We supply robotics clubs and school teams with competition robots. They ask us for a mini sumo robot kit for the 500 g class, with two decoy flags that fold out sideways to mislead the opponent's sensors.

1. Volume is 200 a year, sold as kits or assembled. Kit builders have hand tools and a soldering iron. Joints that need a press or a jig come ready made.
2. At the start it fits in 100 x 100 mm and weighs at most 500 g with its battery. Height is free.
3. It fights indoors on a smooth, flat ring 770 mm across. Bouts last up to 3 minutes, and one charge covers three.
4. It reaches 1 m/s and pushes with at least 4 N.
5. Its front edge lies on the ring, gets under an opponent, carries 5 N and stays down when the robot starts.
6. It finds opponents ahead and towards both sides, out to 500 mm.
7. Each flag measures at least 40 cm². Raised, both stay inside the start footprint. On the start signal they fold to level within 0.3 s and reach at least 140 mm to each side of the middle.
8. A raised flag that is rammed 50 mm back at its top springs upright again.
9. The referee's 38 kHz infrared remote starts and stops it. The stop must work even if the program hangs.
10. It runs on our stock lithium polymer pack: 11.1 V, 450 mAh, 40.2 x 24.3 x 24.2 mm, with an XT30 and a balance plug. The pack is changed between bouts without tools and without disturbing anything else.
11. It is programmed through USB Micro-B without dismantling.
12. Line sensors are an option that we sell separately. Provide connections for two.

## Design

**What the class limits decide**

Two numbers rule everything: 100 mm and 500 g. I aim for 98 x 98 mm and 485 g, which leaves room for tolerances and for scatter in mass. Within the 500 g, every gram should press on the tyres or hold the front edge down.

A push of 4 N on 33 mm wheels takes 4 x 0.0165 / 2 = 0.033 N m at each wheel. Motor torque is therefore easy to get. Grip is the hard part.

**Two wheels, with the gearboxes inside them**

Four driven wheels would add two gearmotors at 21 g and two wheels at 22 g, or 86 g. That breaks the class limit, even if the ballast described below were made of aluminium. Two wheels at the rear it is, with the front edge as the third support.

The gearmotor is a bought 6 V unit with a 48:1 spur gearbox: 400 rpm, 0.118 N m rated, 0.38 N m at stall. The rated torque is 3.6 times what 4 N needs. On 11.1 V it runs free at 740 rpm, so the rim moves at 3.14 x 0.033 x 740 / 60 = 1.28 m/s. The supply is above the motor's rating, so the program holds the duty near stall to about 6 / 11.1, or 55 per cent.

Each motor is 47 mm long, and two end to end take 94 mm. A plain 20 mm wheel outside each gearbox would make the robot 2 x (40.8 + 20) = 122 mm wide. The hub therefore gets a recess 22 mm across and 12.5 mm deep that swallows the gearbox. This also puts the middle of the tread over the gearbox, which spares the 3 mm shaft from bending.

Hubs are turned from 6061. The silicone tyre is cured on the primed hub and runs into a groove and five holes. An M4 set screw bears on the shaft's flat.

**Ballast that clamps the motors**

Something must hold the cans and take their torque. In aluminium that block would weigh about 30 g. In brass it weighs about 95 g and stands right over the axle, so nearly all of the extra weight goes to the tyres. It is milled from C360.

The cans' flats stand in a channel 12.15 mm wide, whose walls take the stall torque. The block stands 0.2 mm clear of the deck, so its six M3 screws clamp the cans. A claw at each end hooks 0.8 mm over the can's shoulder, so that no motor can slide out.

**Keeping the front down**

I estimate the centre of mass at 22 mm ahead of the axle and 20.3 mm high with the flags up. The front then lifts at 22 / 20.3 = 1.08 g, which good tyres can reach. I do three things about it:

- The nose is solid metal, while brass and deck are hollowed.
- The program ramps each start to under 1 g.
- The deck's rear edge runs 0.5 mm above the ring, so the robot can rear by only 1.7 degrees.

A printed body would save mass in the wrong place, the nose. The chassis is milled from 6061-T6 and anodised. It stands 6 degrees nose down. A concave ramp of 32 mm radius rises behind the blade.

The blade is 420 stainless steel, 98 x 14.3 x 0.8 mm, hardened, at 26 degrees to the ring, with a ground bevel that lies flat on it. Its edge lies 4.5 mm ahead of the tape that carries it. With 5 N on 10 mm of edge, the stress is 6 x 5 x 4.5 / (10 x 0.8²) = 21 MPa. Tape and two M2 screws hold it. Such an edge can cut a pupil who lifts the robot or turns it over for the pack, so every blade comes in a push-on guard that comes off only on the ring and goes on again before anyone picks the robot up, even where it was pushed off the ring. The guard is a silicone tube 104 mm long, 6 mm outside and 3 mm inside, slit along its length. The blade stands 3.7 mm clear of the nose. The tube's wall grips 1.5 mm of that, and the edge reaches 3.7 - 1.5 = 2.2 mm into the bore, short of the far wall. Whether the guard stays on in pupils' hands has to be tested before release. The model shows the robot as it fights, without the guard.

**Seeing past the ramp**

Four bought infrared switches reach 600 mm. Two look ahead through 18 mm windows in the ramp, and two look out at 52 degrees, each guarded by a corner post. Their seats are milled parallel to the ring, because on the raked floor the beams would point down. They run about 19 and 20.5 mm above the ring.

**One servo for two flags**

Two servos would be simpler, but the second adds about 9 g. With the heaviest likely set of parts, which I put at 497 g, that breaks the limit. One slim servo therefore drives the left flag, and a pair of gear sectors turns the right one the opposite way.

The pivots are 11 mm apart, which gives module 1 and 11 teeth. A 25 degree pressure angle nearly avoids undercut at that count (2 / sin² 25° = 11.2), where 20 degrees would need 17 teeth. The sectors are printed in PA12 powder.

An arm weighs 3.6 g at 64 mm and a flag 2 g at 103 mm. Holding both pairs level takes about 0.0085 N m, and accelerating them for a 0.2 s swing about 0.014 N m. The servo gives 0.06 N m steadily and 0.18 N m at stall.

The arms are spring steel strips, 4 x 0.8 mm and 135 mm long. A plastic strip of that section would be about a hundred times softer and would flap at every turn. At 50 mm of deflection over 127 mm of free length, the steel sees 3 x 206,000 x 0.8 x 50 / (2 x 127²) = 770 MPa.

The flags are white PET film, curled for stiffness. Each starts far enough up its arm to hang outside the wheel when lowered: 57 mm from the middle, against the wheel's 49.

Bracket and servo housing are printed in PETG, since 200 a year does not repay a mould.

**Changing the pack from below**

A pack loaded from above would mean unplugging and lifting the controller. Instead it drops out through the belly. The door is 1 mm stainless steel with a tongue at one side and a thumb screw at the other. Foam on the door and under the board holds the pack.

**Electronics and leads**

The controller stands on two brass standoffs over the battery. It carries a 10 A fuse, a 6 A bridge for each motor, a self-resetting 1.5 A fuse in each motor line and a 5 V converter. A separate start module receives the remote. Its kill line disables both bridges without the processor.

Motor leads leave a notch in the brass, rise behind the pack and plug in under the board. Sensor leads plug in under its rear edge. The servo lead drops from the housing to a socket on top. No lead crosses a moving joint.

**Order of assembly**

1. Blade in its guard, then motors, brass block and wheels.
2. Standoffs and sensors, then the controller and its plugs.
3. The flag unit, which comes ready joined because it needs pressed pins, bonding and a jig. Two M4 screws fix it.
4. Pack and door.

**Check against the brief**

1. Kit with hand tools: met but for the clamp screws, with flag unit, wheels and boards supplied joined. The six clamp screws must be drawn evenly to only 0.05 N m, which a plain hex key doesn't show. This stays open until a preset driver comes with the kit or the block comes ready clamped.
2. Footprint: met, 98 mm wide and 98.3 mm long, from the blade's edge to the deck's rear edge. The raised flags end 47.8 mm from the middle. Mass: 485 g by calculation, but my worst case of 497 g leaves too little to call it met unweighed, so each robot is weighed. One over 500 g needs more hollowed out of the brass.
3. Three bouts: met by calculation. Two motors at 0.6 A and 0.2 A for the rest use 1.4 x 9 / 60 = 0.21 Ah of 0.45 Ah.
4. Speed: 1.28 m/s free, to be tested under load. Push: to be tested. The tyres carry about 3.5 N, so 4 N needs a friction coefficient of about 1.15, which takes clean silicone.
5. Front edge: 5 N met, with 21 MPa in a steel that yields at about 345 MPa even unhardened. Getting under an opponent is to be tested, and so is staying down, which depends on the ramped start.
6. Detection: the sensors are rated for 600 mm, to be tested on dark opponents.
7. Flags: 47.5 cm² and 158 mm of reach, met. The swing takes 0.2 s by the servo's speed, to be timed.
8. Ramming: to be tested. The curled film stiffens the upper arm and drives more bending into its root, and the pivot carries the blow until the sector has tilted onto the slot's walls. Only 43 mm of strip is free below the film. If the film kept the rest straight, 50 mm at the arm's tip would put about 1,080 MPa into the root, so a spring steel that yields above that has to be specified before release.
9. Remote start and stop: met, with a 38 kHz receiver and a kill line that works even if the program hangs. There is no stop button on the robot.
10. Pack change: to be tested. One thumb screw frees the door and nothing else is disturbed. Its thread is plain, because with a nylon patch a tight one may need a coin in its slot, and a coin is a tool. Two fingertips that push with 5 N each on the 12 mm head give 5 x 0.012 = 0.06 N m. That clamps the door with about 0.06 / (0.2 x 0.003) = 100 N, and a plain thread takes less to loosen than to tighten. But the head is sunk in the belly. Whether fingers alone turn it there, and whether a finger-tight screw holds through a bout, has to be tested.
11. USB: met, through the arch in the flag bracket, which passes a plug of 10.6 x 8.5 mm.
12. Line sensors: met, with six pads at the board's front left corner. Without the option, the robot cannot see the ring's edge.

design.py (build123d, millimetres) builds the pieces and their assembly, and ends with product, the parts list, where each made piece names the folder of its shop programs. Its other words: bodies: what moves as one, the first standing still; joins: how the copies of a body hold; joints: a tree, each at 0 in the pose drawn; stops: copies that meet at the end of a range; couples: gears, screws, belts and cables; rolls: how it runs on the floor; cables: drawn only; order: each copy with the way it comes from, and how far; show: about six seconds of the product at work; along: threaded on before the wire is fixed; carries: the load of its use; yearly: how many are made in a year; spec: the ratings, loads, sizes and flows of such a product; drives: what moves each axis. Part 1 of 2:

FILE: design.py
"""Mini sumo robot, 500 g class: two driven wheels, a ramp with a blade, and two decoy flags that fold out sideways."""

from math import acos, cos, degrees, radians, sin, tan

from build123d import *


# Sizes stand in the chassis frame: origin amid the axle, x to the robot's left, -y ahead. It is raked nose down.
RAKE = 6
WIDTH = 98
SIDES = (1, -1)  # left, right

# Threads: major diameter, pitch, clearance hole
M2, M2_PITCH, M2_CLEAR = 2, 0.4, 2.4
M3, M3_PITCH, M3_CLEAR = 3, 0.5, 3.4
M4, M4_PITCH, M4_CLEAR = 4, 0.7, 4.5
M3_HEAD_ROOM = 6.2
LEAD_IN = 0.3

# Wheel
TYRE_D, TYRE_EDGE = 33, 1
WHEEL_W, WHEEL_X = 20, 29  # width, inner face
HUB_D, FLANGE_D, FLANGE_T = 26, 29, 1
RECESS_D, RECESS_DEPTH = 22, 12.5  # covers the gearbox
GROOVE_D, GROOVE_W, GROOVE_Z = 24.8, 3, 5  # keeps the tyre from sliding off
PEG_D, PEG_DEPTH = 4, 2  # the silicone runs into five holes beside the set screw; these pegs carry the torque
HUB_HOLES, HUB_HOLE_D, HUB_HOLE_CIRCLE = 6, 3.3, 18
SET_SCREW_Z, SET_SCREW_L, KEY_HOLE_D = 16, 8, 4.4
SET_SCREW_ANGLE = 36  # below the chassis frame's +y

# Gearmotor, 47 long with a 3 x 8 D-shaft
SHAFT_D, SHAFT_L, SHAFT_FLAT, SHAFT_PLAY = 3, 8, 1, 0.02
GEARBOX_W, GEARBOX_H, GEARBOX_L = 12, 13, 10.5
CAN_D, CAN_L, TAG_L, TAG_PITCH = 15, 25, 3.5, 9
MOTOR_X = 40.8  # gearbox face
CAN_X = MOTOR_X - GEARBOX_L  # the can's shoulder, which stands 1 over the gearbox
TAPE_L, TAPE_W, TAPE_T, TAPE_R, TAPE_X = 14, 8, 1, 3, 16  # foam tape under each can, for extra grip

# Blade
BLADE_W, BLADE_T, BLADE_ANGLE = 14.3, 0.8, 20
EDGE_Y = -82.8
EDGE_Z = -(TYRE_D / 2 + EDGE_Y * sin(radians(RAKE))) / cos(radians(RAKE))  # on the floor
BLADE_SCREW_X, BLADE_SCREW_BACK, BLADE_SCREW_L = 25, 8, 3
BLADE_HOLE_D, BLADE_SINK_D, BLADE_HEAD_D = 2.2, 3.3, 3.2
NOTCH_D, NOTCH_OUT = 5, 0.5
FILM_T, FILM_W = 0.1, 9.8  # double-sided tape under the blade

# Chassis
NOSE_Y, NOSE_Z, BELLY_ANGLE = -79, -7.95, 5
RAMP_R, CREST_Y, CREST_Z, RAMP_BACK_Y = 32, -54.5, 15.2, -53
WEDGE_REAR_Y, STEP_Y = -22, -15.5  # the floor steps down to the deck behind the battery
WINDOW_X, WINDOW_W = 25.4, 18
POST_H, POST_L, POST_LAND = 10.5, 5.9, 0.8
CORNER_R, WHEEL_ARCH_R = 3.2, 5.2
DECK_W, DECK_REAR_Y, DECK_Z, DECK_CORNER_R = 54, 15, -CAN_D / 2, 2
HEEL_CLEAR = 0.5  # the deck's rear edge runs so close to the ring that the robot can rear by only 1.7 degrees
HEEL_Z = (HEEL_CLEAR - TYRE_D / 2 - DECK_REAR_Y * sin(radians(RAKE))) / cos(radians(RAKE))
STOP_L, STOP_W, STOP_H = 2 * (CAN_X - CAN_L), 12, 1.2  # sets the motors and the holder
BED_L, BED_W, BED_DEPTH = 15.5, 9.5, 0.7  # the tape lies here, squeezed by 30 per cent; the can bears on metal at both ends
BAY_W, BAY_FRONT_Y, BAY_REAR_Y, BAY_Z = 42.5, -44.2, -17.8, -8.7  # battery bay, open downward; BAY_Z is the door's seat
PLUG_BAY_W, PLUG_BAY_Y = 34, -52.5
PAD_H, PAD_REAR_Y = 1, -47  # under each standoff
STUD_DEPTH = 7
HOLLOW_RIM, HOLLOW_WALL = 3, 1.5  # the deck is hollowed from below, which keeps the robot under the class's 500 g
HOLLOW_Z = DECK_Z - BED_DEPTH - HOLLOW_WALL

# Battery door in the belly: a tongue at the right, a thumb screw at the left
DOOR_T, DOOR_PLAY, DOOR_SLIDE = 1, 0.3, 2.5
TONGUE_Y, TONGUE_W, TONGUE_L = -31, 12, 2
TONGUE_SLOT_D, TONGUE_SLOT_H, TONGUE_SLOT_DEPTH = 12, 1.2, 2.3
EAR_X, EAR_Y, EAR_W = 26.5, -26.5, 9
FINGER_X, FINGER_Y = 35.5, -38  # room round the screw's head, open to the wheel arch
THUMB_SCREW_L, THUMB_HEAD_D, THUMB_HEAD_H = 6, 12, 2.5

# Motor holder: a cap that its six screws draw down on the cans
HOLDER_FRONT_Y, HOLDER_TOP = -15, 11
CLAMP_GAP = 0.2  # it stands clear of the deck
HOLDER_Z = DECK_Z + CLAMP_GAP
CHANNEL_W, CHANNEL_TOP, CHANNEL_R = 12.15, CAN_D / 2, 3  # the roof clamps the cans, the walls take the torque by the flats
CLAW_W, CLAW_X, CLAW_TOP = 8, 32.3, 9.5  # at each end a claw reaches into the wheel
CLAW_Z, CLAW_PLAY = 6.7, 0.1  # and hooks over the can's shoulder, so that no motor slides out
RELIEF_W, RELIEF_Y, RELIEF_TOPS = 36, 7.6, (8.5, 5.2)  # hollowed behind and ahead of the motors, so that the nose can be solid
LEAD_NOTCH_W, LEAD_NOTCH_TOP = 12, 6.5
SCREW_XS, SCREW_ROW_Y = (-22, -10, 10, 22), 10.5
FRONT_SCREWS = [(x, -SCREW_ROW_Y) for x in SCREW_XS]
FRONT_SCREW_L, FRONT_SEAT_Z = 20, 7.2
FOOT_SCREWS = [(x, 9) for x in SCREW_XS[::3]]
FOOT_SCREW_L, FOOT_TAP_DEPTH = 10, 8
REAR_SCREWS = FOOT_SCREWS  # from below, in line with them
REAR_SCREW_L, REAR_SEAT_Z, REAR_TAP_DEPTH = 10, -11.5, 7

# Opponent sensors
SENSOR_W, SENSOR_L, SENSOR_H = 17.6, 11.5, 12.6
LENS_D, LENS_PITCH, LENS_Z = 4.6, 8.8, 8
SENSOR_LEAD_Z, SENSOR_SCREW_L, SENSOR_TAP_DEPTH = 5, 6, 4.5
SEAT_SINK, SEAT_R = 0.5, 2.2  # each seat is milled level with the ring, and its sides aim the sensor
SEAT_FLOOR, M2_HEAD_ROOM = 2, 4.5  # the screw's counterbore
FRONT_SENSOR_Y = -50.9
SIDE_SENSOR_X, SIDE_SENSOR_Y, SIDE_SENSOR_ANGLE = 38.8, -33.4, 52
SENSORS = [(s * WINDOW_X, FRONT_SENSOR_Y, 0) for s in SIDES] + [(s * SIDE_SENSOR_X, SIDE_SENSOR_Y, s * SIDE_SENSOR_ANGLE) for s in SIDES]

# Battery: it lies loose between the door's pad and the board's
BATTERY_L, BATTERY_W, BATTERY_H = 40.2, 24.3, 24.2
DOOR_PAD_L, DOOR_PAD_W, DOOR_PAD_T = 37, 25, 1
BATTERY_Y, BATTERY_Z = (BAY_FRONT_Y + BAY_REAR_Y) / 2, BAY_Z + DOOR_PAD_T
BATTERY_FRONT_Y = BATTERY_Y - BATTERY_W / 2
CUSHION_L, CUSHION_W, CUSHION_T, CUSHION_X, CUSHION_Y = 10, 10, 6, -8.5, -35
XT30_W, XT30_T, XT30_BODY, XT30_GRIP, XT30_PITCH, XT30_CUP = 10.2, 5.2, 9.5, 5, 5, 3  # AMASS XT30U
XT30_X, XT30_Y, XT30_Z = -7, -48.5, BAY_Z + XT30_W / 2  # the pair lies on the door, ahead of the pack
BALANCE_W, BALANCE_T, BALANCE_H = 12.3, 5.7, 7.5  # JST XH

# Controller
STANDOFF_L, STANDOFF_AF, STANDOFF_STUD = 20, 4.7, 6
BOARD_Z, BOARD_T = PAD_H + STANDOFF_L, 1.6
BOARD_W, BOARD_FRONT_Y, BOARD_REAR_Y, BOARD_CORNER_R = 81.6, -54, -20.6, 3.5
BOARD_HOLE_X, BOARD_HOLE_YS, BOARD_HOLE_D, BOARD_SCREW_L = 37, (-50.2, -24.4), 3.2, 6
FRONT_WAIST_X, SIDE_WAIST_YS, WAIST = 17, (-43.5, -32.5), 2
MOTOR_PAD_X, MOTOR_PAD_YS, MOTOR_PAD_HOLE = 32.6, (-36, -40.6), 1.15
SPARE_PAD_X, SPARE_PAD_Y, SPARE_PAD_HOLE = 30.6, -49.4, 0.7  # two rows of three, for the optional line sensors
SENSOR_SOCKETS = [(s * x, -24.3, 180) for x in (22.1, 29.1) for s in SIDES]  # JST SH, under the rear edge
SH_MOUTH, SH_PLUG_END, SH_H, SH_UPRIGHT_H, PLUG_GRIP = 2.6, 4.6, 2.9, 4.3, 0.04
SERVO_SOCKET_X, SERVO_SOCKET_Y = 10.5, -27.5
BRIDGE_XS, BRIDGE_Y = (-22, 25.5), sum(MOTOR_PAD_YS) / 2
LOCK_PITCH, LOCK_H, LOCK_MOUTH, LOCK_BACK, LOCK_NOSE, LOCK_PLUG_END = 2, 2, 4.2, 3.4, 4.5, 5.7  # Molex Pico-Lock
MOTOR_SOCKETS = [(s * 26.4, BRIDGE_Y - s * 0.9, -s * 90) for s in SIDES]  # under the board, facing the battery bay
SUPPLY_SOCKET = (9.1, -41, 0)  # surface mounted, so that no unfused metal lies on top
USB_X, USB_Y = 0, -23.3  # Micro-B under the rear edge; a plug of 10.6 x 8.5 passes through the bracket's arch
SWITCH_X, SWITCH_PEG_Y, SWITCH_PEG_PITCH, SWITCH_PEG_HOLE = -16, -22.9, 3, 0.9  # the power switch

# Start module
HEADER_X, HEADER_Y, HEADER_PINS, PIN_PITCH, PIN_HOLE, HEADER_H = 30, -29.7, 5, 2.54, 1, 5
START_W, START_L, START_T, START_Y = 15.5, 13.6, 1, -24.4
START_Z = BOARD_Z + BOARD_T + HEADER_H
RECEIVER_Y, RECEIVER_HOLE = -26.3, 0.9

# Flag bracket and servo housing
BRACKET_FRONT_Y, CHEEK_Y, BRACKET_REAR_Y = 1, 4.8, 10.6
CROWN_Z, CROWN_X, CROWN_R = 52.5, 15.4, 8  # the flanks meet the top at CROWN_X
WAIST_X, WAIST_Z, WAIST_R = 8.8, 26, 16
FOOT_T, FOOT_X, HEEL_X, HEEL_R, LUG_D, ANKLE_R = 3, 14.3, 26, 3, 8, 4
ARCH_X, ARCH_TOP_X, ARCH_TOP, ARCH_R = 13, 6.4, 25.5, 8
SLOT_W, SLOT_Z, SLOT_R = 21.6, 37, 3  # room for the sectors
RIDGE_Z, RIDGE_PLAY = 50, 0.3  # closes the slot between the arms; the raised right arm is pressed against it, the left one stands clear
HOUSING_FRONT_Y, HOUSING_LOW_Z, CHIN_Y, CHIN_Z, BROW_Z, CHIN_R = -30, 28.5, -26.5, 35, 40.6, 6
PIVOT_X, PIVOT_Z = 5.5, 44
JOINT_Z, JOINT_SCREW_X, JOINT_SCREW_L = 33, 5.5, 14
INSERT_D, INSERT_L, INSERT_HOLE_DEPTH = 3, 4, 5.5
PIN_D, PIVOT_PIN_L, DOWEL_L, DOWEL_PLAY = 3, 20, 12, 0.25  # the pivot pin ends just short of the servo, which keeps it in
PIN_HOLE_D, PIN_FLOOR_YS = 2.97, (12, 9.2)  # reamed; both pins are pressed home
PIN_BOSS_D, PIN_BOSS_H = 7, 3  # behind the cheek, with a flank of 45 degrees; the pivot pin's seat runs on into it
PINS = [(-PIVOT_X, PIVOT_Z), (0, JOINT_Z)]  # the idler sector's pivot; the dowel that locates the housing

# Servo
SERVO_L, SERVO_W, SERVO_H, SERVO_AXIS, COLLAR_H = 20.4, 8.6, 19, 4.7, 2.5
SERVO_Y, SERVO_PLAY = -8.8, 0.25  # top of the case
SPLINE_D, SPLINE_TEETH, SPLINE_TOP = 3.9, 20, 5.4
HORN_D, HORN_FLATS, HORN_BASE, HORN_TOP, HORN_PLAY, HORN_SCREW_L = 5.8, 5, 2.9, 6.2, 0.15, 5  # its lever is cut off, which leaves two flats
SERVO_LEAD_X, SERVO_LEAD_Y, LEAD_WAY_W, LEAD_WAY_H = 6, -13, 5.6, 3

# Gear sectors
MODULE, TEETH, PRESSURE_ANGLE, ADDENDUM, DEDENDUM, BACKLASH, SECTOR = 1, 11, 25, 1, 1.25, 0.25, 5
RUN_PLAY, END_PLAY, HORN_WEB, HORN_SCREW_ROOM, SECTOR_ROOM_R = 0.4, 0.3, 1.2, 4.4, 4
SECTOR_FRONT_Y, TEETH_REAR_Y, NECK_Y, SECTOR_REAR_Y = SERVO_Y + HORN_BASE, 0.7, BRACKET_FRONT_Y + END_PLAY, CHEEK_Y - END_PLAY
NECK_W, NECK_TOP, RIB_Z, SOCKET_PLAY = 6.2, 8.3, 5.8, 0.1  # from the pivot; two ribs on the neck key the arm
JOURNAL_D, JOURNAL_L, SPACER_D = 6.5, 3.3, 8
IDLER_BOSS_L, IDLER_BORE = 2.5, 3.1
IDLER_LEAD = 1.5  # degrees: its teeth are set ahead by the play, so that it stands upright on the flank that its weight loads
SHOULDER_Z = PIVOT_Z - NECK_W / 2 - 0.5  # stops a lowered arm 4 degrees past level; set low to clear the neck

# Arms and flags
ARM_W, ARM_T, ARM_L, ARM_TIP_R = 4, 0.8, 135, 1.5
EYE_D, EYE_R = 10.4, 1  # the root is an eye round the pivot, which the slot's walls back from both sides
ARM_KNEE, ARM_SET, ARM_BEND_R = 10.5, 6, 4  # bent forward just over the slot
ARM_Y = SECTOR_REAR_Y - ARM_T  # front face
FLAG_H, FLAG_T, FLAG_FLAT, FLAG_CURL_R, FLAG_CURL = 102, 0.3, 6, 133, 17.5
FLAG_GAP, FLAG_START = 3.5, 41  # between the flags; from the arm's knee
SWING = 90

UP = (Align.CENTER, Align.CENTER, Align.MIN)
DOWN = (Align.CENTER, Align.CENTER, Align.MAX)
FRAME = Pos(0, 0, TYRE_D / 2) * Rot(RAKE, 0, 0)
BLADE_PLACE = Pos(0, EDGE_Y, EDGE_Z) * Rot(BLADE_ANGLE, 0, 0)  # origin amid the edge, z = 0 on the blade's face
SEAT_DEPTH = BLADE_T + FILM_T


def belly_z(y):
    """The belly falls evenly under the wedge, and more steeply from there to the heel."""
    z = NOSE_Z - (min(y, WEDGE_REAR_Y) - NOSE_Y) * tan(radians(BELLY_ANGLE))
    return z + (HEEL_Z - z) * max(y - WEDGE_REAR_Y, 0) / (DECK_REAR_Y - WEDGE_REAR_Y)


def sensor_place(x, y, angle):
    """Amid a sensor's seat, with z square to the ring."""
    return Pos(x, y, -SEAT_SINK) * Rot(-RAKE, 0, 0) * Rot(0, 0, angle)


def on_blade(back, down=0.0):
    """The y and z of a point that lies so far behind the blade's edge and under its face."""
    p = (BLADE_PLACE * Pos(0, back, -down)).position
    return p.Y, p.Z


def across(y):
    """A sketch plane square to y: its x and y are the chassis frame's x and z, and it faces forward."""
    return Plane.XZ.offset(-y)


def both_sides(half):
    """The closed outline of which half is the left side, from the middle line round to the middle line."""
    return [p for p in half if p[0]] + [(-x, y) for x, y in reversed(half) if x]


def corners(sketch, *points):
    """The sketch's vertices at these points and at their mirror images."""
    return [v for v in sketch.vertices() if any(abs(abs(v.X) - x) + abs(v.Y - y) < 0.01 for x, y in points)]


def post_outline(side):
    x, y = WIDTH / 2, WEDGE_REAR_Y
    slant = (POST_L - POST_LAND) * tan(radians(SIDE_SENSOR_ANGLE))
    return [(side * u, v) for u, v in [(x, y), (x - POST_LAND - slant, y), (x - POST_LAND - slant, y - POST_LAND), (x - POST_LAND, y - POST_L), (x, y - POST_L)]]


def chassis_plan():
    with BuildSketch() as plan:
        Polygon(*both_sides([(WIDTH / 2, NOSE_Y), (WIDTH / 2, WEDGE_REAR_Y), (DECK_W / 2, WEDGE_REAR_Y), (DECK_W / 2, DECK_REAR_Y)]), align=None)
        fillet(corners(plan, (DECK_W / 2, WEDGE_REAR_Y)), WHEEL_ARCH_R)
        fillet(corners(plan, (DECK_W / 2, DECK_REAR_Y)), DECK_CORNER_R)
    return plan.sketch


def bay_plan():
    half = [(PLUG_BAY_W / 2, PLUG_BAY_Y), (PLUG_BAY_W / 2, BAY_FRONT_Y), (BAY_W / 2, BAY_FRONT_Y), (BAY_W / 2, BAY_REAR_Y)]
    with BuildSketch() as plan:
        Polygon(*both_sides(half), align=None)
        fillet(corners(plan, half[0], *half[2:]), CORNER_R)
    return plan.sketch


def hatch_plan():
    """The door's recess: the bay, longer to the left by the door's slide, and the finger room."""
    x0, x1 = PLUG_BAY_W / 2, BAY_W / 2
    outline = [(-x0, PLUG_BAY_Y), (x0 + DOOR_SLIDE, PLUG_BAY_Y), (x0 + DOOR_SLIDE, BAY_FRONT_Y), (x1 + DOOR_SLIDE, BAY_FRONT_Y), (x1 + DOOR_SLIDE, FINGER_Y),
               (FINGER_X, FINGER_Y), (FINGER_X, BAY_REAR_Y), (-x1, BAY_REAR_Y), (-x1, BAY_FRONT_Y), (-x0, BAY_FRONT_Y)]
    with BuildSketch() as plan:
        Polygon(*outline, align=None)
        fillet([plan.vertices().sort_by_distance(outline[k])[0] for k in (0, 1, 3, 5, 6, 7, 8)], CORNER_R)
    return plan.sketch


def seat_plan():
    with BuildSketch() as plan:
        RectangleRounded(WINDOW_W, SENSOR_L + 2 * SEAT_R, SEAT_R)
    return plan.sketch


def bed_plan(side):
    with BuildSketch() as plan:
        with Locations((side * TAPE_X, 0)):
            RectangleRounded(BED_L, BED_W, CORNER_R)
    return plan.sketch


def hollow_plan():
    """Under the deck: behind the holder screws' threads, and between the deck screws' heads."""
    x, (screw_x, screw_y), room = DECK_W / 2 - HOLLOW_RIM, REAR_SCREWS[-1], M3_HEAD_ROOM / 2 + HOLLOW_WALL
    half = [(x, M3 / 2 + HOLLOW_WALL - SCREW_ROW_Y), (x, screw_y - room), (screw_x - room, screw_y - room), (screw_x - room, DECK_REAR_Y - HOLLOW_RIM)]
    with BuildSketch() as plan:
        Polygon(*both_sides(half), align=None)
        fillet(corners(plan, *half[:2], half[3]), CORNER_R)
    return plan.sketch


def make_chassis():
    low = belly_z(DECK_REAR_Y)
    seat_front = (NOSE_Y - on_blade(0, SEAT_DEPTH)[0]) / cos(radians(BLADE_ANGLE))
    with BuildPart() as chassis:
        with BuildSketch(Plane.YZ):
            with BuildLine():
                Polyline(on_blade(BLADE_W), on_blade(BLADE_W, SEAT_DEPTH), on_blade(seat_front, SEAT_DEPTH), (NOSE_Y, NOSE_Z), (WEDGE_REAR_Y, belly_z(WEDGE_REAR_Y)),
                         (DECK_REAR_Y, low), (DECK_REAR_Y, DECK_Z), (STEP_Y, DECK_Z), (STEP_Y, 0), (RAMP_BACK_Y, 0), (RAMP_BACK_Y, CREST_Z), (CREST_Y, CREST_Z))
                RadiusArc((CREST_Y, CREST_Z), on_blade(BLADE_W), RAMP_R)
            make_face()
        extrude(amount=WIDTH / 2, both=True)
        extrude(chassis_plan(), amount=2 * CREST_Z, both=True, mode=Mode.INTERSECT)
        with Locations(*[(s * WINDOW_X, CREST_Y, 0) for s in SIDES]):  # windows for the front sensors
            Box(WINDOW_W, 2 * RAMP_R, 2 * CREST_Z, align=UP, mode=Mode.SUBTRACT)
        for side in SIDES:  # corner posts that guard the side sensors
            with BuildSketch():
                Polygon(*post_outline(side)[::side], align=None)
            extrude(amount=POST_H, dir=(0, 0, 1))
        with BuildSketch(Plane.XY.offset(DECK_Z)):  # the stop between the motors
            RectangleRounded(STOP_L, STOP_W, 1)
        extrude(amount=STOP_H)
        for side in SIDES:  # beds of the motor tape
            extrude(Pos(0, 0, DECK_Z) * bed_plan(side), amount=BED_DEPTH, dir=(0, 0, -1), mode=Mode.SUBTRACT)
        with BuildSketch():  # standoff pads
            with Locations(*[(s * (WIDTH / 2 + WINDOW_X + WINDOW_W / 2) / 2, (RAMP_BACK_Y + PAD_REAR_Y) / 2) for s in SIDES]):
                Rectangle(WIDTH / 2 - WINDOW_X - WINDOW_W / 2, PAD_REAR_Y - RAMP_BACK_Y)
        extrude(amount=PAD_H)
        extrude(Pos(0, 0, BAY_Z) * bay_plan(), amount=-BAY_Z, dir=(0, 0, 1), mode=Mode.SUBTRACT)
        extrude(Pos(0, 0, BAY_Z) * hatch_plan(), amount=-low, dir=(0, 0, -1), mode=Mode.SUBTRACT)
        extrude(Pos(0, 0, HOLLOW_Z) * hollow_plan(), amount=-low, dir=(0, 0, -1), mode=Mode.SUBTRACT)
        with BuildSketch(Plane.XY.offset(BAY_Z)):  # slot for the door's tongue
            with Locations((TONGUE_SLOT_D / 2 - TONGUE_SLOT_DEPTH - BAY_W / 2, TONGUE_Y)):
                SlotCenterToCenter(TONGUE_W, TONGUE_SLOT_D, rotation=90)
        extrude(amount=-TONGUE_SLOT_H, mode=Mode.SUBTRACT)
        with Locations((EAR_X, EAR_Y, 0)):
            Hole(M3 / 2, -low)
        for sensor in SENSORS:
            extrude(sensor_place(*sensor) * seat_plan(), amount=SEAT_FLOOR + SEAT_SINK, mode=Mode.SUBTRACT)
            with Locations(sensor_place(*sensor) * Pos(0, 0, -SEAT_FLOOR)):
                Cylinder(M2_CLEAR / 2, SEAT_FLOOR, align=UP, mode=Mode.SUBTRACT)
                Cylinder(M2_HEAD_ROOM / 2, -low, align=DOWN, mode=Mode.SUBTRACT)
        with Locations(*[(s * BOARD_HOLE_X, BOARD_HOLE_YS[0], PAD_H) for s in SIDES]):
            Cylinder(M3 / 2, STUD_DEPTH, align=DOWN, mode=Mode.SUBTRACT)
            Hole((M3 - M3_PITCH) / 2, -low)
        with Locations(*[(x, y, DECK_Z) for x, y in FRONT_SCREWS]):
            Cylinder(M3 / 2, -low, align=DOWN, mode=Mode.SUBTRACT)
        with Locations(*[(x, y, REAR_SEAT_Z) for x, y in REAR_SCREWS]):
            Hole(M3_CLEAR / 2, -low)
            Cylinder(M3_HEAD_ROOM / 2, -low, align=DOWN, mode=Mode.SUBTRACT)
        with Locations(*[BLADE_PLACE * Pos(s * BLADE_SCREW_X, BLADE_SCREW_BACK, 0) for s in SIDES]):
            Cylinder(M2 / 2, 6, align=DOWN, mode=Mode.SUBTRACT)
    return chassis.part


def door_plan():
    with BuildSketch() as plan:
        add(bay_plan())
        offset(amount=-DOOR_PLAY)
        with Locations((EAR_X - EAR_W / 2, EAR_Y)):
            SlotCenterToCenter(EAR_W, EAR_W)
        with Locations((-BAY_W / 2, TONGUE_Y)):
            RectangleRounded(2 * TONGUE_L, TONGUE_W, 1)
        with Locations((EAR_X, EAR_Y)):
            Circle(M3_CLEAR / 2, mode=Mode.SUBTRACT)
    return plan.sketch


def make_battery_door():
    with BuildPart() as door:
        extrude(door_plan(), amount=DOOR_T, dir=(0, 0, 1))
    return door.part


def blade_plan(width):
    """A strip that ends at the blade's back, with its holes."""
    with BuildSketch() as plan:
        with Locations((0, BLADE_W - width / 2)):
            Rectangle(WIDTH, width)
        with Locations(*[(s * BLADE_SCREW_X, BLADE_SCREW_BACK) for s in SIDES]):
            Circle(BLADE_HOLE_D / 2, mode=Mode.SUBTRACT)
    return plan.sketch


def make_blade():
    with BuildPart() as blade:
        extrude(blade_plan(BLADE_W), amount=-BLADE_T)
        with BuildSketch(Plane.YZ):  # the bevel lies flat on the ring
            Polygon((0, 0), (0, -BLADE_T), (BLADE_T / tan(radians(BLADE_ANGLE + RAKE)), -BLADE_T), align=None)
        extrude(amount=WIDTH, both=True, mode=Mode.SUBTRACT)
        with Locations(*[(s * (WIDTH / 2 + NOTCH_OUT), BLADE_SCREW_BACK, 0) for s in SIDES]):
            Hole(NOTCH_D / 2)
        with Locations(*[(s * BLADE_SCREW_X, BLADE_SCREW_BACK, 0) for s in SIDES]):
            CounterSinkHole(BLADE_HOLE_D / 2, BLADE_SINK_D / 2, counter_sink_angle=90)
    return blade.part


def make_blade_tape():
    """Cut from the roll and pierced by hand."""
    with BuildPart() as tape:
        extrude(blade_plan(FILM_W), amount=FILM_T)
    return tape.part


def holder_plan():
    with BuildSketch() as plan:
        with Locations((0, (HOLDER_FRONT_Y + DECK_REAR_Y) / 2)):
            RectangleRounded(DECK_W, DECK_REAR_Y - HOLDER_FRONT_Y, DECK_CORNER_R)
    return plan.sketch


def claw_plan():
    """The holder's outline at the height of its claws."""
    with BuildSketch() as plan:
        add(holder_plan())
        RectangleRounded(2 * CLAW_X, CLAW_W, 0.5)
        fillet(corners(plan, (DECK_W / 2, CLAW_W / 2), (DECK_W / 2, -CLAW_W / 2)), CORNER_R)
    return plan.sketch


def roof_plan():
    with BuildSketch() as plan:
        RectangleRounded(2 * (CAN_X + CLAW_PLAY), CHANNEL_W, CHANNEL_R)
    return plan.sketch


def relief_plan(side):
    """Behind (1) or ahead of (-1) the channel; it runs out of the holder."""
    with BuildSketch() as plan:
        with Locations((0, side * (RELIEF_Y + DECK_REAR_Y / 2))):
            RectangleRounded(RELIEF_W, DECK_REAR_Y, CORNER_R)
    return plan.sketch


def make_motor_holder():
    with BuildPart() as holder:
        extrude(Pos(0, 0, HOLDER_Z) * holder_plan(), amount=HOLDER_TOP - HOLDER_Z)
        chamfer(holder.edges().group_by(Axis.Z)[-1], LEAD_IN)
        extrude(Pos(0, 0, CLAW_Z) * claw_plan(), amount=CLAW_TOP - CLAW_Z)
        with Locations((0, 0, CLAW_Z)):
            Box(2 * DECK_W, CHANNEL_W, CLAW_Z - HOLDER_Z, align=DOWN, mode=Mode.SUBTRACT)
        extrude(Pos(0, 0, CLAW_Z) * roof_plan(), amount=CHANNEL_TOP - CLAW_Z, mode=Mode.SUBTRACT)
        for side, top in zip(SIDES, RELIEF_TOPS):
            extrude(Pos(0, 0, HOLDER_Z) * relief_plan(side), amount=top - HOLDER_Z, mode=Mode.SUBTRACT)
        with Locations((0, HOLDER_FRONT_Y, HOLDER_Z)):
            Box(LEAD_NOTCH_W, -2 * HOLDER_FRONT_Y, LEAD_NOTCH_TOP - HOLDER_Z, align=UP, mode=Mode.SUBTRACT)
        with BuildSketch(Plane.YZ):  # lead-in of the channel
            with Locations((0, HOLDER_Z)):
                Trapezoid(CHANNEL_W + 2 * LEAD_IN, 2 * LEAD_IN, 45, align=(Align.CENTER, Align.MIN))
        extrude(amount=DECK_W, both=True, mode=Mode.SUBTRACT)
        with Locations(*[(x, y, HOLDER_TOP) for x, y in FRONT_SCREWS]):
            CounterBoreHole(M3_CLEAR / 2, M3_HEAD_ROOM / 2, HOLDER_TOP - FRONT_SEAT_Z)
        with Locations(*[(x, y, HOLDER_TOP) for x, y in FOOT_SCREWS]):
            Cylinder(M4 / 2, FOOT_TAP_DEPTH, align=DOWN, mode=Mode.SUBTRACT)
            add(drilled(M4 - M4_PITCH, FOOT_TAP_DEPTH + 3 * M4_PITCH), mode=Mode.SUBTRACT)
        with Locations(*[(x, y, HOLDER_Z) for x, y in REAR_SCREWS]):
            Cylinder(M3 / 2, REAR_TAP_DEPTH, align=UP, mode=Mode.SUBTRACT)
            Hole((M3 - M3_PITCH) / 2)
    return holder.part


def drilled(d, depth):
    """The room that a 118 degree drill leaves, from z = 0 down."""
    with BuildPart() as room:
        with BuildSketch(Plane.XZ):
            Polygon((0, 0), (0, -depth - 0.3 * d), (d / 2, -depth), (d / 2, 0), align=None)
        revolve()
    return room.part


def hub_envelope():
    """The hub's outside: axis z, inner face on z = 0."""
    r, g, f, face = HUB_D / 2, GROOVE_D / 2, FLANGE_D / 2, WHEEL_W - FLANGE_T
    with BuildPart() as hub:
        with BuildSketch(Plane.XZ):
            Polygon((0, 0), (r, 0), (r, GROOVE_Z), (g, GROOVE_Z), (g, GROOVE_Z + GROOVE_W), (r, GROOVE_Z + GROOVE_W), (r, face), (f, face),
                    (f, WHEEL_W - LEAD_IN), (f - LEAD_IN, WHEEL_W), (0, WHEEL_W), align=None)
        revolve()
        with PolarLocations(r, HUB_HOLES - 1, 360 / HUB_HOLES, 360 - 360 / HUB_HOLES), Locations(Location((0, 0, SET_SCREW_Z), (0, 90, 0))):
            add(drilled(PEG_D, PEG_DEPTH), mode=Mode.SUBTRACT)
    return hub.part


def make_wheel_hub():
    with BuildPart() as hub:
        add(hub_envelope())
        Cylinder(RECESS_D / 2, RECESS_DEPTH, align=UP, mode=Mode.SUBTRACT)
        Cone(RECESS_D / 2 + LEAD_IN, RECESS_D / 2, LEAD_IN, align=UP, mode=Mode.SUBTRACT)
        Hole((SHAFT_D + SHAFT_PLAY) / 2)
        with Locations((0, 0, RECESS_DEPTH)):
            Cone(SHAFT_D / 2 + LEAD_IN, SHAFT_D / 2 - LEAD_IN, 2 * LEAD_IN, align=UP, mode=Mode.SUBTRACT)
        with PolarLocations(HUB_HOLE_CIRCLE / 2, HUB_HOLES, 180 / HUB_HOLES):
            Hole(HUB_HOLE_D / 2)
        with Locations(Location((0, 0, SET_SCREW_Z), (0, 90, 0))):
            Cylinder(M4 / 2, HUB_D, align=UP, mode=Mode.SUBTRACT)
            add(drilled(M4 - M4_PITCH, 1.6 * M4_PITCH), mode=Mode.SUBTRACT)
    return hub.part


def make_tyre():
    with BuildPart() as tyre:
        Cylinder(TYRE_D / 2, WHEEL_W - FLANGE_T, align=UP)
        fillet(tyre.edges().filter_by(GeomType.CIRCLE), TYRE_EDGE)
        add(hub_envelope(), mode=Mode.SUBTRACT)
        with Locations(Location((0, 0, SET_SCREW_Z), (0, 90, 0))):  # the set screw goes in here
            Cylinder(KEY_HOLE_D / 2, TYRE_D, align=UP, mode=Mode.SUBTRACT)
    return tyre.part


def flank_x(z):
    """Half the width of bracket and housing at height z, on the straight flank."""
    return WAIST_X + (CROWN_X - WAIST_X) * (z - WAIST_Z) / (CROWN_Z - WAIST_Z)


def make_flag_bracket():
    foot_top = HOLDER_TOP + FOOT_T
    with BuildPart() as bracket:
        with BuildSketch(across(BRACKET_REAR_Y)) as outline:
            Polygon(*both_sides([(HEEL_X, HOLDER_TOP), (HEEL_X, foot_top), (FOOT_X, foot_top), (WAIST_X, WAIST_Z), (CROWN_X, CROWN_Z)]), align=None)
            fillet(corners(outline, (CROWN_X, CROWN_Z)), CROWN_R)
            fillet(corners(outline, (WAIST_X, WAIST_Z)), WAIST_R)
            fillet(corners(outline, (FOOT_X, foot_top)), ANKLE_R)
            with BuildSketch(mode=Mode.SUBTRACT) as arch:
                Polygon(*both_sides([(ARCH_X, HOLDER_TOP), (ARCH_TOP_X, ARCH_TOP)]), align=None)
                fillet(arch.vertices().group_by(Axis.Y)[-1], ARCH_R)
        extrude(amount=BRACKET_REAR_Y - BRACKET_FRONT_Y)
        fillet(bracket.edges().filter_by(Axis.Z).filter_by(lambda e: abs(e.center().X) > HEEL_X - 0.1), HEEL_R)
        with Locations(*[(x, y, HOLDER_TOP) for x, y in FOOT_SCREWS]):
            Cylinder(LUG_D / 2 - 0.1, FOOT_T, align=UP)
        with BuildSketch(across(CHEEK_Y)) as slot:  # the arms swing here
            with Locations((0, SLOT_Z)):
                RectangleRounded(SLOT_W, CROWN_Z, SLOT_R, align=(Align.CENTER, Align.MIN))
            with Locations((0, SHOULDER_Z)):
                Rectangle(2 * CROWN_X, CROWN_Z, align=(Align.CENTER, Align.MIN))
        extrude(amount=CHEEK_Y - BRACKET_FRONT_Y, mode=Mode.SUBTRACT)
        with BuildSketch(across(CHEEK_Y)):  # bearing of the drive sector
            with Locations((PIVOT_X, PIVOT_Z)):
                Circle((JOURNAL_D + RUN_PLAY) / 2)
        extrude(amount=-JOURNAL_L - RUN_PLAY, mode=Mode.SUBTRACT)
        with Locations(across(BRACKET_REAR_Y).location * Pos(*PINS[0])):  # the pivot pin's boss
            Cone(PIN_BOSS_D / 2, PIN_BOSS_D / 2 + PIN_BOSS_H, PIN_BOSS_H, align=DOWN)
        for spot, floor in zip(PINS, PIN_FLOOR_YS):
            with BuildSketch(across(floor)):
                with Locations(spot):
                    Circle(PIN_HOLE_D / 2)
            extrude(amount=floor - BRACKET_FRONT_Y, mode=Mode.SUBTRACT)
        with BuildSketch(across(BRACKET_REAR_Y)):
            with Locations(*[(s * JOINT_SCREW_X, JOINT_Z) for s in SIDES]):
                Circle(M2_CLEAR / 2 + 0.1)
            with Locations((PIVOT_X, PIVOT_Z)):  # the horn screw goes in here
                Circle(HORN_SCREW_ROOM / 2)
        extrude(amount=BRACKET_REAR_Y - BRACKET_FRONT_Y, mode=Mode.SUBTRACT)
        for y, spot, d in ((CHEEK_Y, (PIVOT_X, PIVOT_Z), JOURNAL_D + RUN_PLAY), (CHEEK_Y, PINS[0], PIN_HOLE_D), (BRACKET_FRONT_Y, PINS[1], PIN_HOLE_D)):
            with Locations(across(y).location * Pos(*spot)):  # lead-ins of bearing, pin and dowel
                Cone(d / 2 - LEAD_IN, d / 2 + LEAD_IN, 2 * LEAD_IN, align=DOWN, mode=Mode.SUBTRACT)
        with Locations(*[(x, y, HOLDER_TOP) for x, y in FOOT_SCREWS]):
            Hole(M4_CLEAR / 2, 2 * FOOT_T)
    return bracket.part


def make_servo_housing():
    middle, room_floor = PIVOT_X + SERVO_AXIS - SERVO_L / 2, SECTOR_FRONT_Y - RUN_PLAY
    with BuildPart() as housing:
        with BuildSketch(across(BRACKET_FRONT_Y)) as outline:
            Polygon(*both_sides([(flank_x(HOUSING_LOW_Z), HOUSING_LOW_Z), (CROWN_X, CROWN_Z)]), align=None)
            fillet(corners(outline, (CROWN_X, CROWN_Z)), CROWN_R)
        extrude(amount=BRACKET_FRONT_Y - HOUSING_FRONT_Y)
        with BuildSketch(Plane.YZ) as side:  # the underside rises to the front
            Polygon((BRACKET_FRONT_Y, HOUSING_LOW_Z), (BRACKET_FRONT_Y, CROWN_Z + 1), (HOUSING_FRONT_Y, CROWN_Z + 1), (HOUSING_FRONT_Y, BROW_Z), (CHIN_Y, CHIN_Z), align=None)
            fillet(side.vertices().sort_by_distance((CHIN_Y, CHIN_Z, 0))[0], CHIN_R)
        extrude(amount=2 * CROWN_X, both=True, mode=Mode.INTERSECT)
        with BuildSketch(across(BRACKET_FRONT_Y)):  # room for the sectors
            with Locations((0, PIVOT_Z)):
                RectangleRounded(SLOT_W, 2 * (PIVOT_Z - SLOT_Z), SECTOR_ROOM_R)
        extrude(amount=BRACKET_FRONT_Y - room_floor, mode=Mode.SUBTRACT)
        with BuildSketch(Plane.XY.offset(RIDGE_Z)) as ridge:  # the ridge between the arms
            with Locations((-RIDGE_PLAY / 2, SECTOR_REAR_Y)):
                Rectangle(2 * PIVOT_X - NECK_W - RIDGE_PLAY, SECTOR_REAR_Y - room_floor, align=(Align.CENTER, Align.MAX))
            chamfer(ridge.vertices().group_by(Axis.Y)[-1], 2 * LEAD_IN)
        extrude(amount=CROWN_Z - RIDGE_Z)
        with BuildSketch(across(room_floor)):  # the servo's pocket
            with Locations((middle, PIVOT_Z)):
                RectangleRounded(SERVO_L + 2 * SERVO_PLAY, SERVO_W + 2 * SERVO_PLAY, 1)
        extrude(amount=room_floor - SERVO_Y + SERVO_H, mode=Mode.SUBTRACT)
        with BuildSketch(across(room_floor)):  # its lead-in
            with Locations((middle, PIVOT_Z)):
                RectangleRounded(SERVO_L + 2 * (SERVO_PLAY + LEAD_IN), SERVO_W + 2 * (SERVO_PLAY + LEAD_IN), 1 + LEAD_IN)
        extrude(amount=2 * LEAD_IN, taper=45, mode=Mode.SUBTRACT)
        with BuildSketch(across(BRACKET_FRONT_Y)):  # the lead slides in along this groove
            with Locations((SERVO_LEAD_X, PIVOT_Z - SERVO_W / 2)):
                Rectangle(LEAD_WAY_W, LEAD_WAY_H + 1)
        extrude(amount=BRACKET_FRONT_Y - SERVO_LEAD_Y, mode=Mode.SUBTRACT)
        with Locations((SERVO_LEAD_X, SERVO_LEAD_Y, PIVOT_Z)):  # and drops out here
            Box(LEAD_WAY_W, 2 * LEAD_WAY_H, CROWN_Z, align=DOWN, mode=Mode.SUBTRACT)
        with BuildSketch(across(BRACKET_FRONT_Y)):
            with Locations(*[(s * JOINT_SCREW_X, JOINT_Z) for s in SIDES]):
                Circle(INSERT_D / 2)
        extrude(amount=INSERT_HOLE_DEPTH, mode=Mode.SUBTRACT)
        with Locations(Location((0, BRACKET_FRONT_Y, JOINT_Z), (-90, 0, 0))):  # the dowel's hole
            CounterSinkHole((PIN_D + DOWEL_PLAY) / 2, (PIN_D + DOWEL_PLAY) / 2 + LEAD_IN, INSERT_HOLE_DEPTH, 90)
    return housing.part


def sector(first):
    """Involute teeth on the root circle; the first tooth points at that angle."""
    pitch_r, angle = MODULE * TEETH / 2, radians(PRESSURE_ANGLE)
    base_r, root_r, tip_r = pitch_r * cos(angle), pitch_r - DEDENDUM, pitch_r + ADDENDUM
    involute = lambda a: tan(a) - a
    half = lambda r: 90 / TEETH + degrees(involute(angle) - involute(acos(base_r / max(r, base_r))) - BACKLASH / 4 / pitch_r)
    point = lambda r, s: (r * cos(radians(half(r))), s * r * sin(radians(half(r))))
    with BuildSketch() as tooth:
        with BuildLine():
            Polyline(point(base_r, 1), point(root_r - 0.5, 1), point(root_r - 0.5, -1), point(base_r, -1))
            for s in SIDES:
                ThreePointArc(point(base_r, s), point(pitch_r + 0.1, s), point(tip_r, s))
            Line(point(tip_r, 1), point(tip_r, -1))
        make_face()
    with BuildSketch() as wheel:
        Circle(root_r)
        with PolarLocations(0, SECTOR, first, SECTOR * 360 / TEETH):
            add(tooth.sketch)
    return wheel.sketch


def sector_blank(first_tooth):
    """A sector with the flange and neck that its arm lies on. Its axis is y, and the neck points up."""
    with BuildPart() as blank:
        extrude(across(SECTOR_FRONT_Y) * sector(first_tooth), amount=TEETH_REAR_Y - SECTOR_FRONT_Y, dir=(0, 1, 0))
        with BuildSketch(across(SECTOR_REAR_Y)):
            Circle(JOURNAL_D / 2)
        extrude(amount=SECTOR_REAR_Y - TEETH_REAR_Y)
        with BuildSketch(across(NECK_Y)):
            Circle(SPACER_D / 2)
        extrude(amount=NECK_Y - TEETH_REAR_Y)
        with BuildSketch(across(ARM_Y)):
            Circle(EYE_D / 2)
            Rectangle(NECK_W, NECK_TOP, align=(Align.CENTER, Align.MIN))
        extrude(amount=ARM_Y - NECK_Y)
        with BuildSketch(across(ARM_Y)):  # the ribs
            with Locations((0, RIB_Z)):
                Rectangle(NECK_W, NECK_TOP - RIB_Z, align=(Align.CENTER, Align.MIN))
                Rectangle(ARM_W + 2 * SOCKET_PLAY, NECK_TOP, align=(Align.CENTER, Align.MIN), mode=Mode.SUBTRACT)
        extrude(amount=-ARM_T)
    return blank.part


def horn_plan(play):
    with BuildSketch() as plan:
        Circle(HORN_D / 2 + play)
        Rectangle(HORN_FLATS + 2 * play, 2 * HORN_D, mode=Mode.INTERSECT)
    return plan.sketch


def make_drive_sector():
    floor, end = SERVO_Y + HORN_TOP, SECTOR_REAR_Y + JOURNAL_L
    with BuildPart() as gear:
        with BuildSketch(across(SECTOR_REAR_Y)):
            Circle(JOURNAL_D / 2)
        extrude(amount=-JOURNAL_L)
        chamfer(gear.edges().group_by(Axis.Y)[-1], LEAD_IN)
        add(sector_blank(180 - 360 / TEETH))
        extrude(across(SECTOR_FRONT_Y) * horn_plan(HORN_PLAY), amount=floor - SECTOR_FRONT_Y, dir=(0, 1, 0), mode=Mode.SUBTRACT)
        extrude(across(SECTOR_FRONT_Y) * horn_plan(HORN_PLAY + LEAD_IN), amount=2 * LEAD_IN, dir=(0, 1, 0), taper=45, mode=Mode.SUBTRACT)  # its lead-in
        with Locations(Location((0, end, 0), (-90, 0, 0))):
            CounterBoreHole(M2_CLEAR / 2, HORN_SCREW_ROOM / 2, end - floor - HORN_WEB)
    return gear.part


def make_idler_sector():
    with BuildPart() as gear:
        add(sector_blank((0.5 - (SECTOR - 1)) * 360 / TEETH + IDLER_LEAD))
        with BuildSketch(across(SECTOR_FRONT_Y)):
            Circle(JOURNAL_D / 2)
        extrude(amount=IDLER_BOSS_L)
        with Locations(Location((0, SECTOR_REAR_Y, 0), (-90, 0, 0))):
            CounterSinkHole(IDLER_BORE / 2, IDLER_BORE / 2 + LEAD_IN, counter_sink_angle=90)
    return gear.part


def arm_root_plan():
    """The eye, and the shank up to the top of the sector's neck."""
    with BuildSketch() as plan:
        Circle(EYE_D / 2)
        Rectangle(ARM_W, NECK_TOP, align=(Align.CENTER, Align.MIN))
        fillet(plan.vertices().filter_by(lambda v: 0 < v.Y < EYE_D / 2), EYE_R)
        Circle(JOURNAL_D / 2 + SOCKET_PLAY, mode=Mode.SUBTRACT)
    return plan.sketch


def make_flag_arm():
    """Origin on the pivot's axis, in the plane of the front face; it points up."""
    lean, length = radians(ARM_SET), ARM_L - ARM_KNEE
    tip = (-length * sin(lean), ARM_KNEE + length * cos(lean))
    knees = [(0, ARM_KNEE), (ARM_T, ARM_KNEE + ARM_T * tan(lean / 2))]
    with BuildPart() as arm:
        with BuildSketch(Plane.YZ) as side:
            Polygon((0, NECK_TOP), (ARM_T, NECK_TOP), knees[1], (tip[0] + ARM_T * cos(lean), tip[1] + ARM_T * sin(lean)), tip, knees[0], align=None)
            for knee, radius in zip(knees, (ARM_BEND_R, ARM_BEND_R + ARM_T)):
                fillet(corners(side, knee), radius)
        extrude(amount=ARM_W / 2, both=True)
        fillet(arm.edges().filter_by(lambda e: e.center().Z > tip[1] - 1 and e.length < ARM_W / 2), ARM_TIP_R)
        extrude(across(0) * arm_root_plan(), amount=ARM_T, dir=(0, 1, 0))
    return arm.part


def make_flag():
    """Origin amid the inner edge, on the back; the film runs along x and curls toward +z, the front."""
    with BuildPart() as flag:
        with BuildSketch(Plane.XZ):
            Rectangle(FLAG_FLAT, FLAG_T, align=(Align.MIN, Align.MIN))
            with BuildLine():
                back = CenterArc((FLAG_FLAT, FLAG_T + FLAG_CURL_R), FLAG_CURL_R + FLAG_T, -90, FLAG_CURL)
                front = CenterArc((FLAG_FLAT, FLAG_T + FLAG_CURL_R), FLAG_CURL_R, -90, FLAG_CURL)
                Line(back @ 0, front @ 0)
                Line(back @ 1, front @ 1)
            make_face()
        extrude(amount=FLAG_H / 2, both=True)
    return flag.part


def controller_plan():
    x, (y0, y1) = BOARD_W / 2, SIDE_WAIST_YS
    half = [(FRONT_WAIST_X, BOARD_FRONT_Y + WAIST), (FRONT_WAIST_X + WAIST, BOARD_FRONT_Y), (x, BOARD_FRONT_Y), (x, y0 - WAIST), (x - WAIST, y0), (x - WAIST, y1), (x, y1 + WAIST), (x, BOARD_REAR_Y)]
    with BuildSketch() as plan:
        Polygon(*both_sides(half), align=None)
        fillet(corners(plan, half[2], half[7]), BOARD_CORNER_R)
        fillet(corners(plan, *half[:2], *half[3:7]), 2)
    return plan.sketch


def make_controller():
    with BuildPart() as board:
        extrude(controller_plan(), amount=BOARD_T)
        with Locations(*[(s * BOARD_HOLE_X, y) for s in SIDES for y in BOARD_HOLE_YS]):
            Hole(BOARD_HOLE_D / 2)
        with Locations(*[(s * MOTOR_PAD_X, y) for s in SIDES for y in MOTOR_PAD_YS]):
            Hole(MOTOR_PAD_HOLE / 2)
        with Locations((SPARE_PAD_X, SPARE_PAD_Y)), GridLocations(PIN_PITCH, PIN_PITCH, 2, 3):
            Hole(SPARE_PAD_HOLE / 2)
        with Locations((HEADER_X, HEADER_Y)), GridLocations(PIN_PITCH, 0, HEADER_PINS, 1):
            Hole(PIN_HOLE / 2)
        with Locations((SWITCH_X, SWITCH_PEG_Y)), GridLocations(SWITCH_PEG_PITCH, 0, 2, 1):
            Hole(SWITCH_PEG_HOLE / 2)
    return board.part


def start_plan():
    with BuildSketch() as plan:
        RectangleRounded(START_W, START_L, 0.8)
    return plan.sketch


def make_start_board():
    with BuildPart() as board:
        extrude(start_plan(), amount=START_T)
        with Locations((0, HEADER_Y - START_Y)), GridLocations(PIN_PITCH, 0, HEADER_PINS, 1):
            Hole(PIN_HOLE / 2)
        with Locations((0, RECEIVER_Y - START_Y)), GridLocations(PIN_PITCH, 0, 3, 1):
            Hole(RECEIVER_HOLE / 2)
    return board.part


def make_battery_pad():
    with BuildPart() as pad:
        with BuildSketch():
            RectangleRounded(CUSHION_L, CUSHION_W, 1.5)
        extrude(amount=CUSHION_T)
    return pad.part


def make_door_pad():
    with BuildPart() as pad:
        with BuildSketch():
            RectangleRounded(DOOR_PAD_L, DOOR_PAD_W, CORNER_R)
        extrude(amount=DOOR_PAD_T)
    return pad.part


def make_motor_tape():
    with BuildPart() as tape:
        with BuildSketch():
            RectangleRounded(TAPE_L, TAPE_W, TAPE_R)
        extrude(amount=TAPE_T)
    return tape.part


# Bought parts


def make_gearbox():
    """Origin amid the output face, shaft along +z, the can's flats across x."""
    with BuildPart() as gearbox:
        for z in (0, -5.4, 1 - GEARBOX_L):
            with BuildSketch(Plane.XY.offset(z)):
                RectangleRounded(GEARBOX_W, GEARBOX_H, 1)
            extrude(amount=-1)
        with Locations((4, 4.4, 0), (-4, -4.4, 0)):  # pillars
            Cylinder(1.4, GEARBOX_L, align=DOWN)
        for x, y, d, z in ((0, 0, 7, -2.3), (-2.4, 3.2, 6, -4), (2.4, -3.2, 6, -7.2), (-2.4, 3.2, 6, -8.4)):
            with Locations((x, y, z)):
                Cylinder(d / 2, 1)
            with Locations((x, y, -0.5)):
                Cylinder(0.6 if x else 2, GEARBOX_L - 1, align=DOWN)
        with Locations((4.4, 0, 0), (-4.4, 0, 0)):
            Hole(0.8, 1)
        Hole(SHAFT_D / 2 + 0.02, 6)
    return gearbox.part


def make_motor():
    back = -GEARBOX_L - CAN_L
    with BuildPart() as motor:
        with BuildSketch(Plane.XY.offset(-GEARBOX_L)):
            Circle(CAN_D / 2)
            Rectangle(GEARBOX_W, CAN_D, mode=Mode.INTERSECT)
        extrude(amount=-CAN_L)
        with Locations((0, 0, back)):
            Cylinder(2.3, 2, align=DOWN)
            with GridLocations(0, TAG_PITCH, 1, 2):
                Box(2, 0.4, TAG_L, align=DOWN)
    return motor.part


def make_motor_shaft():
    with BuildPart() as shaft:
        with Locations((0, 0, SHAFT_L)):
            Cylinder(SHAFT_D / 2, SHAFT_L + 5.9, align=DOWN)
        chamfer(shaft.edges().group_by(Axis.Z)[-1], LEAD_IN)
        with Locations((SHAFT_FLAT, 0, 1)):
            Box(SHAFT_D, SHAFT_D, SHAFT_L, align=(Align.MIN, Align.CENTER, Align.MIN), mode=Mode.SUBTRACT)
    return shaft.part

def make_servo():
    """Origin on the output's axis, in the top of the case; output along +z, the longer end at -x."""
    with BuildPart() as servo:
        with BuildSketch():
            with Locations((SERVO_AXIS - SERVO_L / 2, 0)):
                RectangleRounded(SERVO_L, SERVO_W, 1)
        extrude(amount=-SERVO_H)
        Cylinder(SERVO_W / 2 - 0.2, COLLAR_H, align=UP)
        with Locations((-SERVO_W / 2, 0, 0)):
            Cylinder(2, COLLAR_H - 0.5, align=UP)
        Cylinder(SPLINE_D / 2 + 0.05, COLLAR_H, align=UP, mode=Mode.SUBTRACT)
    return servo.part


def spline_plan():
    with BuildSketch() as plan:
        Polygon(*[((SPLINE_D / 2 - 0.2 * (k % 2)) * cos(radians(180 * k / SPLINE_TEETH)), (SPLINE_D / 2 - 0.2 * (k % 2)) * sin(radians(180 * k / SPLINE_TEETH))) for k in range(2 * SPLINE_TEETH)], align=None)
    return plan.sketch


def make_servo_output():
    with BuildPart() as output:
        with Locations((0, 0, 0.1)):
            Cylinder(SPLINE_D / 2, HORN_BASE - 0.1, align=UP)
        extrude(Pos(0, 0, HORN_BASE) * spline_plan(), amount=SPLINE_TOP - HORN_BASE)
        with Locations((0, 0, SPLINE_TOP)):
            Hole(M2 / 2, 4)
    return output.part


def make_servo_horn():
    with BuildPart() as horn:
        extrude(Pos(0, 0, HORN_BASE) * horn_plan(0), amount=HORN_TOP - HORN_BASE)
        extrude(Pos(0, 0, HORN_BASE) * spline_plan(), amount=SPLINE_TOP - HORN_BASE, mode=Mode.SUBTRACT)
        Hole(M2 / 2 + 0.1)
    return horn.part


def make_sensor():
    """Origin amid the base; it looks along -y."""
    with BuildPart() as sensor:
        Box(SENSOR_W, SENSOR_L, SENSOR_H, align=UP)
        fillet(sensor.edges().filter_by(lambda e: e.center().Z > 1), 0.8)
        with BuildSketch(across(-SENSOR_L / 2)):  # the window lies sunk in its frame
            with Locations((0, 7.3)):
                RectangleRounded(SENSOR_W - 2.2, 8.4, 1)
        extrude(amount=-0.3, mode=Mode.SUBTRACT)
        with Locations(*[Location((s * LENS_PITCH / 2, -SENSOR_L / 2, LENS_Z), (90, 0, 0)) for s in SIDES]):  # emitter and receiver
            Hole(LENS_D / 2, 2.4)
            with Locations((0, 0, -2.6)):
                Sphere(1.7)
        with BuildSketch(Plane.XY.offset(SENSOR_H)):  # field for the type label
            RectangleRounded(SENSOR_W - 2.4, SENSOR_L - 2.4, 0.8)
        extrude(amount=-0.15, mode=Mode.SUBTRACT)
        with Locations(Location((4.5, SENSOR_L / 2, 9), (90, 0, 0))):  # indicator lamp
            Cylinder(1, 1)
        Hole(M2 / 2, SENSOR_TAP_DEPTH)
    return sensor.part


def make_battery():
    with BuildPart() as battery:
        Box(BATTERY_L, BATTERY_W, BATTERY_H, align=UP)
        fillet(battery.edges().filter_by(Axis.Z), 3)
        fillet(battery.edges().filter_by(Plane.XY), 1.5)
    return battery.part


def make_balance_plug():
    """Stands on its nose, with the wires upward."""
    with BuildPart() as plug:
        Box(BALANCE_W, BALANCE_T - 1.6, BALANCE_H, align=UP)
        with Locations((0, 0, BALANCE_H)):
            Box(BALANCE_W, BALANCE_T, 1, align=DOWN)
        with GridLocations(2.5, 0, 4, 1):
            Box(0.8, 0.8, 5, align=UP, mode=Mode.SUBTRACT)
    return plug.part


def xt30_plan(inset):
    """The XT30's section: the minus end, at -x, is chamfered, which keys it."""
    with BuildSketch() as plan:
        Rectangle(XT30_W - 2 * inset, XT30_T - 2 * inset)
        chamfer(plan.vertices().group_by(Axis.X)[0], 1.4)
    return plan.sketch


def make_battery_socket():
    """The half with the pins, on the controller's lead; its mouth is at +z, and its sleeved solder cups lie under z = 0."""
    with BuildPart() as socket:
        extrude(xt30_plan(0), amount=XT30_BODY)
        extrude(Pos(0, 0, 4) * xt30_plan(0.6), amount=XT30_BODY, mode=Mode.SUBTRACT)
        with GridLocations(XT30_PITCH, 0, 2, 1):
            Cylinder(0.85, 8.8, align=UP)
            Cylinder(1.4, XT30_CUP, align=DOWN)
    return socket.part


def make_battery_plug():
    """The half on the pack's lead, as it sits in the other."""
    with BuildPart() as plug:
        extrude(Pos(0, 0, 4) * xt30_plan(0.6 - PLUG_GRIP / 2), amount=XT30_BODY - 4)
        extrude(Pos(0, 0, XT30_BODY) * xt30_plan(0), amount=XT30_GRIP)
        with GridLocations(XT30_PITCH, 0, 2, 1):
            Cylinder(0.85, XT30_BODY, align=UP, mode=Mode.SUBTRACT)
            with Locations((0, 0, XT30_BODY + XT30_GRIP)):
                Cylinder(1.4, XT30_CUP, align=UP)
    return plug.part


def lock_section(ways, grip=0):
    """The nose of a Pico-Lock plug, with the two ribs that key it."""
    with BuildSketch() as plan:
        Rectangle(ways * LOCK_PITCH + 1 + grip, 1.3 + grip)
        with Locations((0, 0.3)):
            Rectangle(ways * LOCK_PITCH + 2, 0.6)
    return plan.sketch


def lock_socket(ways):
    """Lies on z = 0, the board's face, with its mouth toward -y."""
    with BuildPart() as socket:
        with Locations((0, -LOCK_MOUTH, 0)):
            Box(ways * LOCK_PITCH + 4, LOCK_MOUTH + LOCK_BACK, LOCK_H, align=(Align.CENTER, Align.MIN, Align.MIN))
        extrude(across(-LOCK_MOUTH) * Pos(0, LOCK_H / 2) * lock_section(ways), amount=LOCK_NOSE, dir=(0, 1, 0), mode=Mode.SUBTRACT)
        with Locations((0, LOCK_BACK, 0)), GridLocations(LOCK_PITCH, 0, ways, 1):
            Box(0.6, 1, 0.2, align=UP)
    return socket.part


def lock_plug(ways):
    """Origin amid the face that meets the socket; its nose points to -z."""
    with BuildPart() as plug:
        extrude(lock_section(ways, PLUG_GRIP), amount=-LOCK_NOSE)
        Box(ways * LOCK_PITCH + 3, LOCK_H - 0.3, LOCK_PLUG_END - LOCK_MOUTH, align=UP)
    return plug.part


def sh_section(grip=0):
    """The nose of a three-way JST SH plug, with the two ribs that key it."""
    with BuildSketch() as plan:
        Rectangle(3.4 + grip, 1.7 + grip)
        with Locations((0, 0.45)):
            Rectangle(4, 0.8)
    return plan.sketch


def make_sensor_socket():
    """Lies on z = 0, the board's face, with its mouth toward -y."""
    with BuildPart() as socket:
        with Locations((0, -SH_MOUTH, 0)):
            Box(5, SH_UPRIGHT_H, SH_H, align=(Align.CENTER, Align.MIN, Align.MIN))
        extrude(across(-SH_MOUTH) * Pos(0, SH_H / 2) * sh_section(), amount=3, dir=(0, 1, 0), mode=Mode.SUBTRACT)
        with Locations((0, 2, 0)), GridLocations(1, 0, 3, 1):
            Box(0.25, 1, 0.2, align=UP)
    return socket.part


def make_plug():
    """Origin amid the face that meets the socket; its nose points to -z."""
    with BuildPart() as plug:
        extrude(sh_section(PLUG_GRIP), amount=-3)
        Box(5, SH_H - 0.3, SH_PLUG_END - SH_MOUTH, align=UP)
    return plug.part


def make_servo_socket():
    with BuildPart() as socket:
        Box(5, SH_H, SH_UPRIGHT_H, align=UP)
        extrude(Pos(0, 0, SH_UPRIGHT_H) * sh_section(), amount=-3, mode=Mode.SUBTRACT)
        with Locations((0, -1.7, 0)), GridLocations(1, 0, 3, 1):
            Box(0.25, 1, 0.2, align=UP)
    return socket.part


def make_motor_bridge():
    """PG-DSO-12: it stands on its heat slug, with six leads ahead and six behind."""
    with BuildPart() as bridge:
        Box(7.8, 4.2, 0.5, align=UP)
        with Locations((0, 0, 0.1)):
            Box(6.4, 7.5, 2.35, align=UP)
        chamfer(bridge.edges().group_by(Axis.Z)[-1], 0.3)
        with BuildSketch(*[Plane.YZ.offset(k - 2.5) for k in range(6)]):
            Polygon((3.5, 1.4), (3.5, 1.15), (4.1, 1.15), (4.3, 0), (5.15, 0), (5.15, 0.25), (4.5, 0.25), (4.3, 1.4), align=None)
            mirror(about=Plane.YZ)
        extrude(amount=0.2, both=True)
    return bridge.part


def make_start_header():
    with BuildPart() as header:
        with BuildSketch() as plan:
            with GridLocations(PIN_PITCH, 0, HEADER_PINS, 1):
                RegularPolygon(PIN_PITCH / 2 + 0.02, 8, major_radius=False, rotation=22.5)
        extrude(amount=HEADER_H)
        with Locations((0, 0, -BOARD_T - 0.5)), GridLocations(PIN_PITCH, 0, HEADER_PINS, 1):
            Box(0.64, 0.64, BOARD_T + HEADER_H + START_T + 1.1, align=UP)
    return header.part
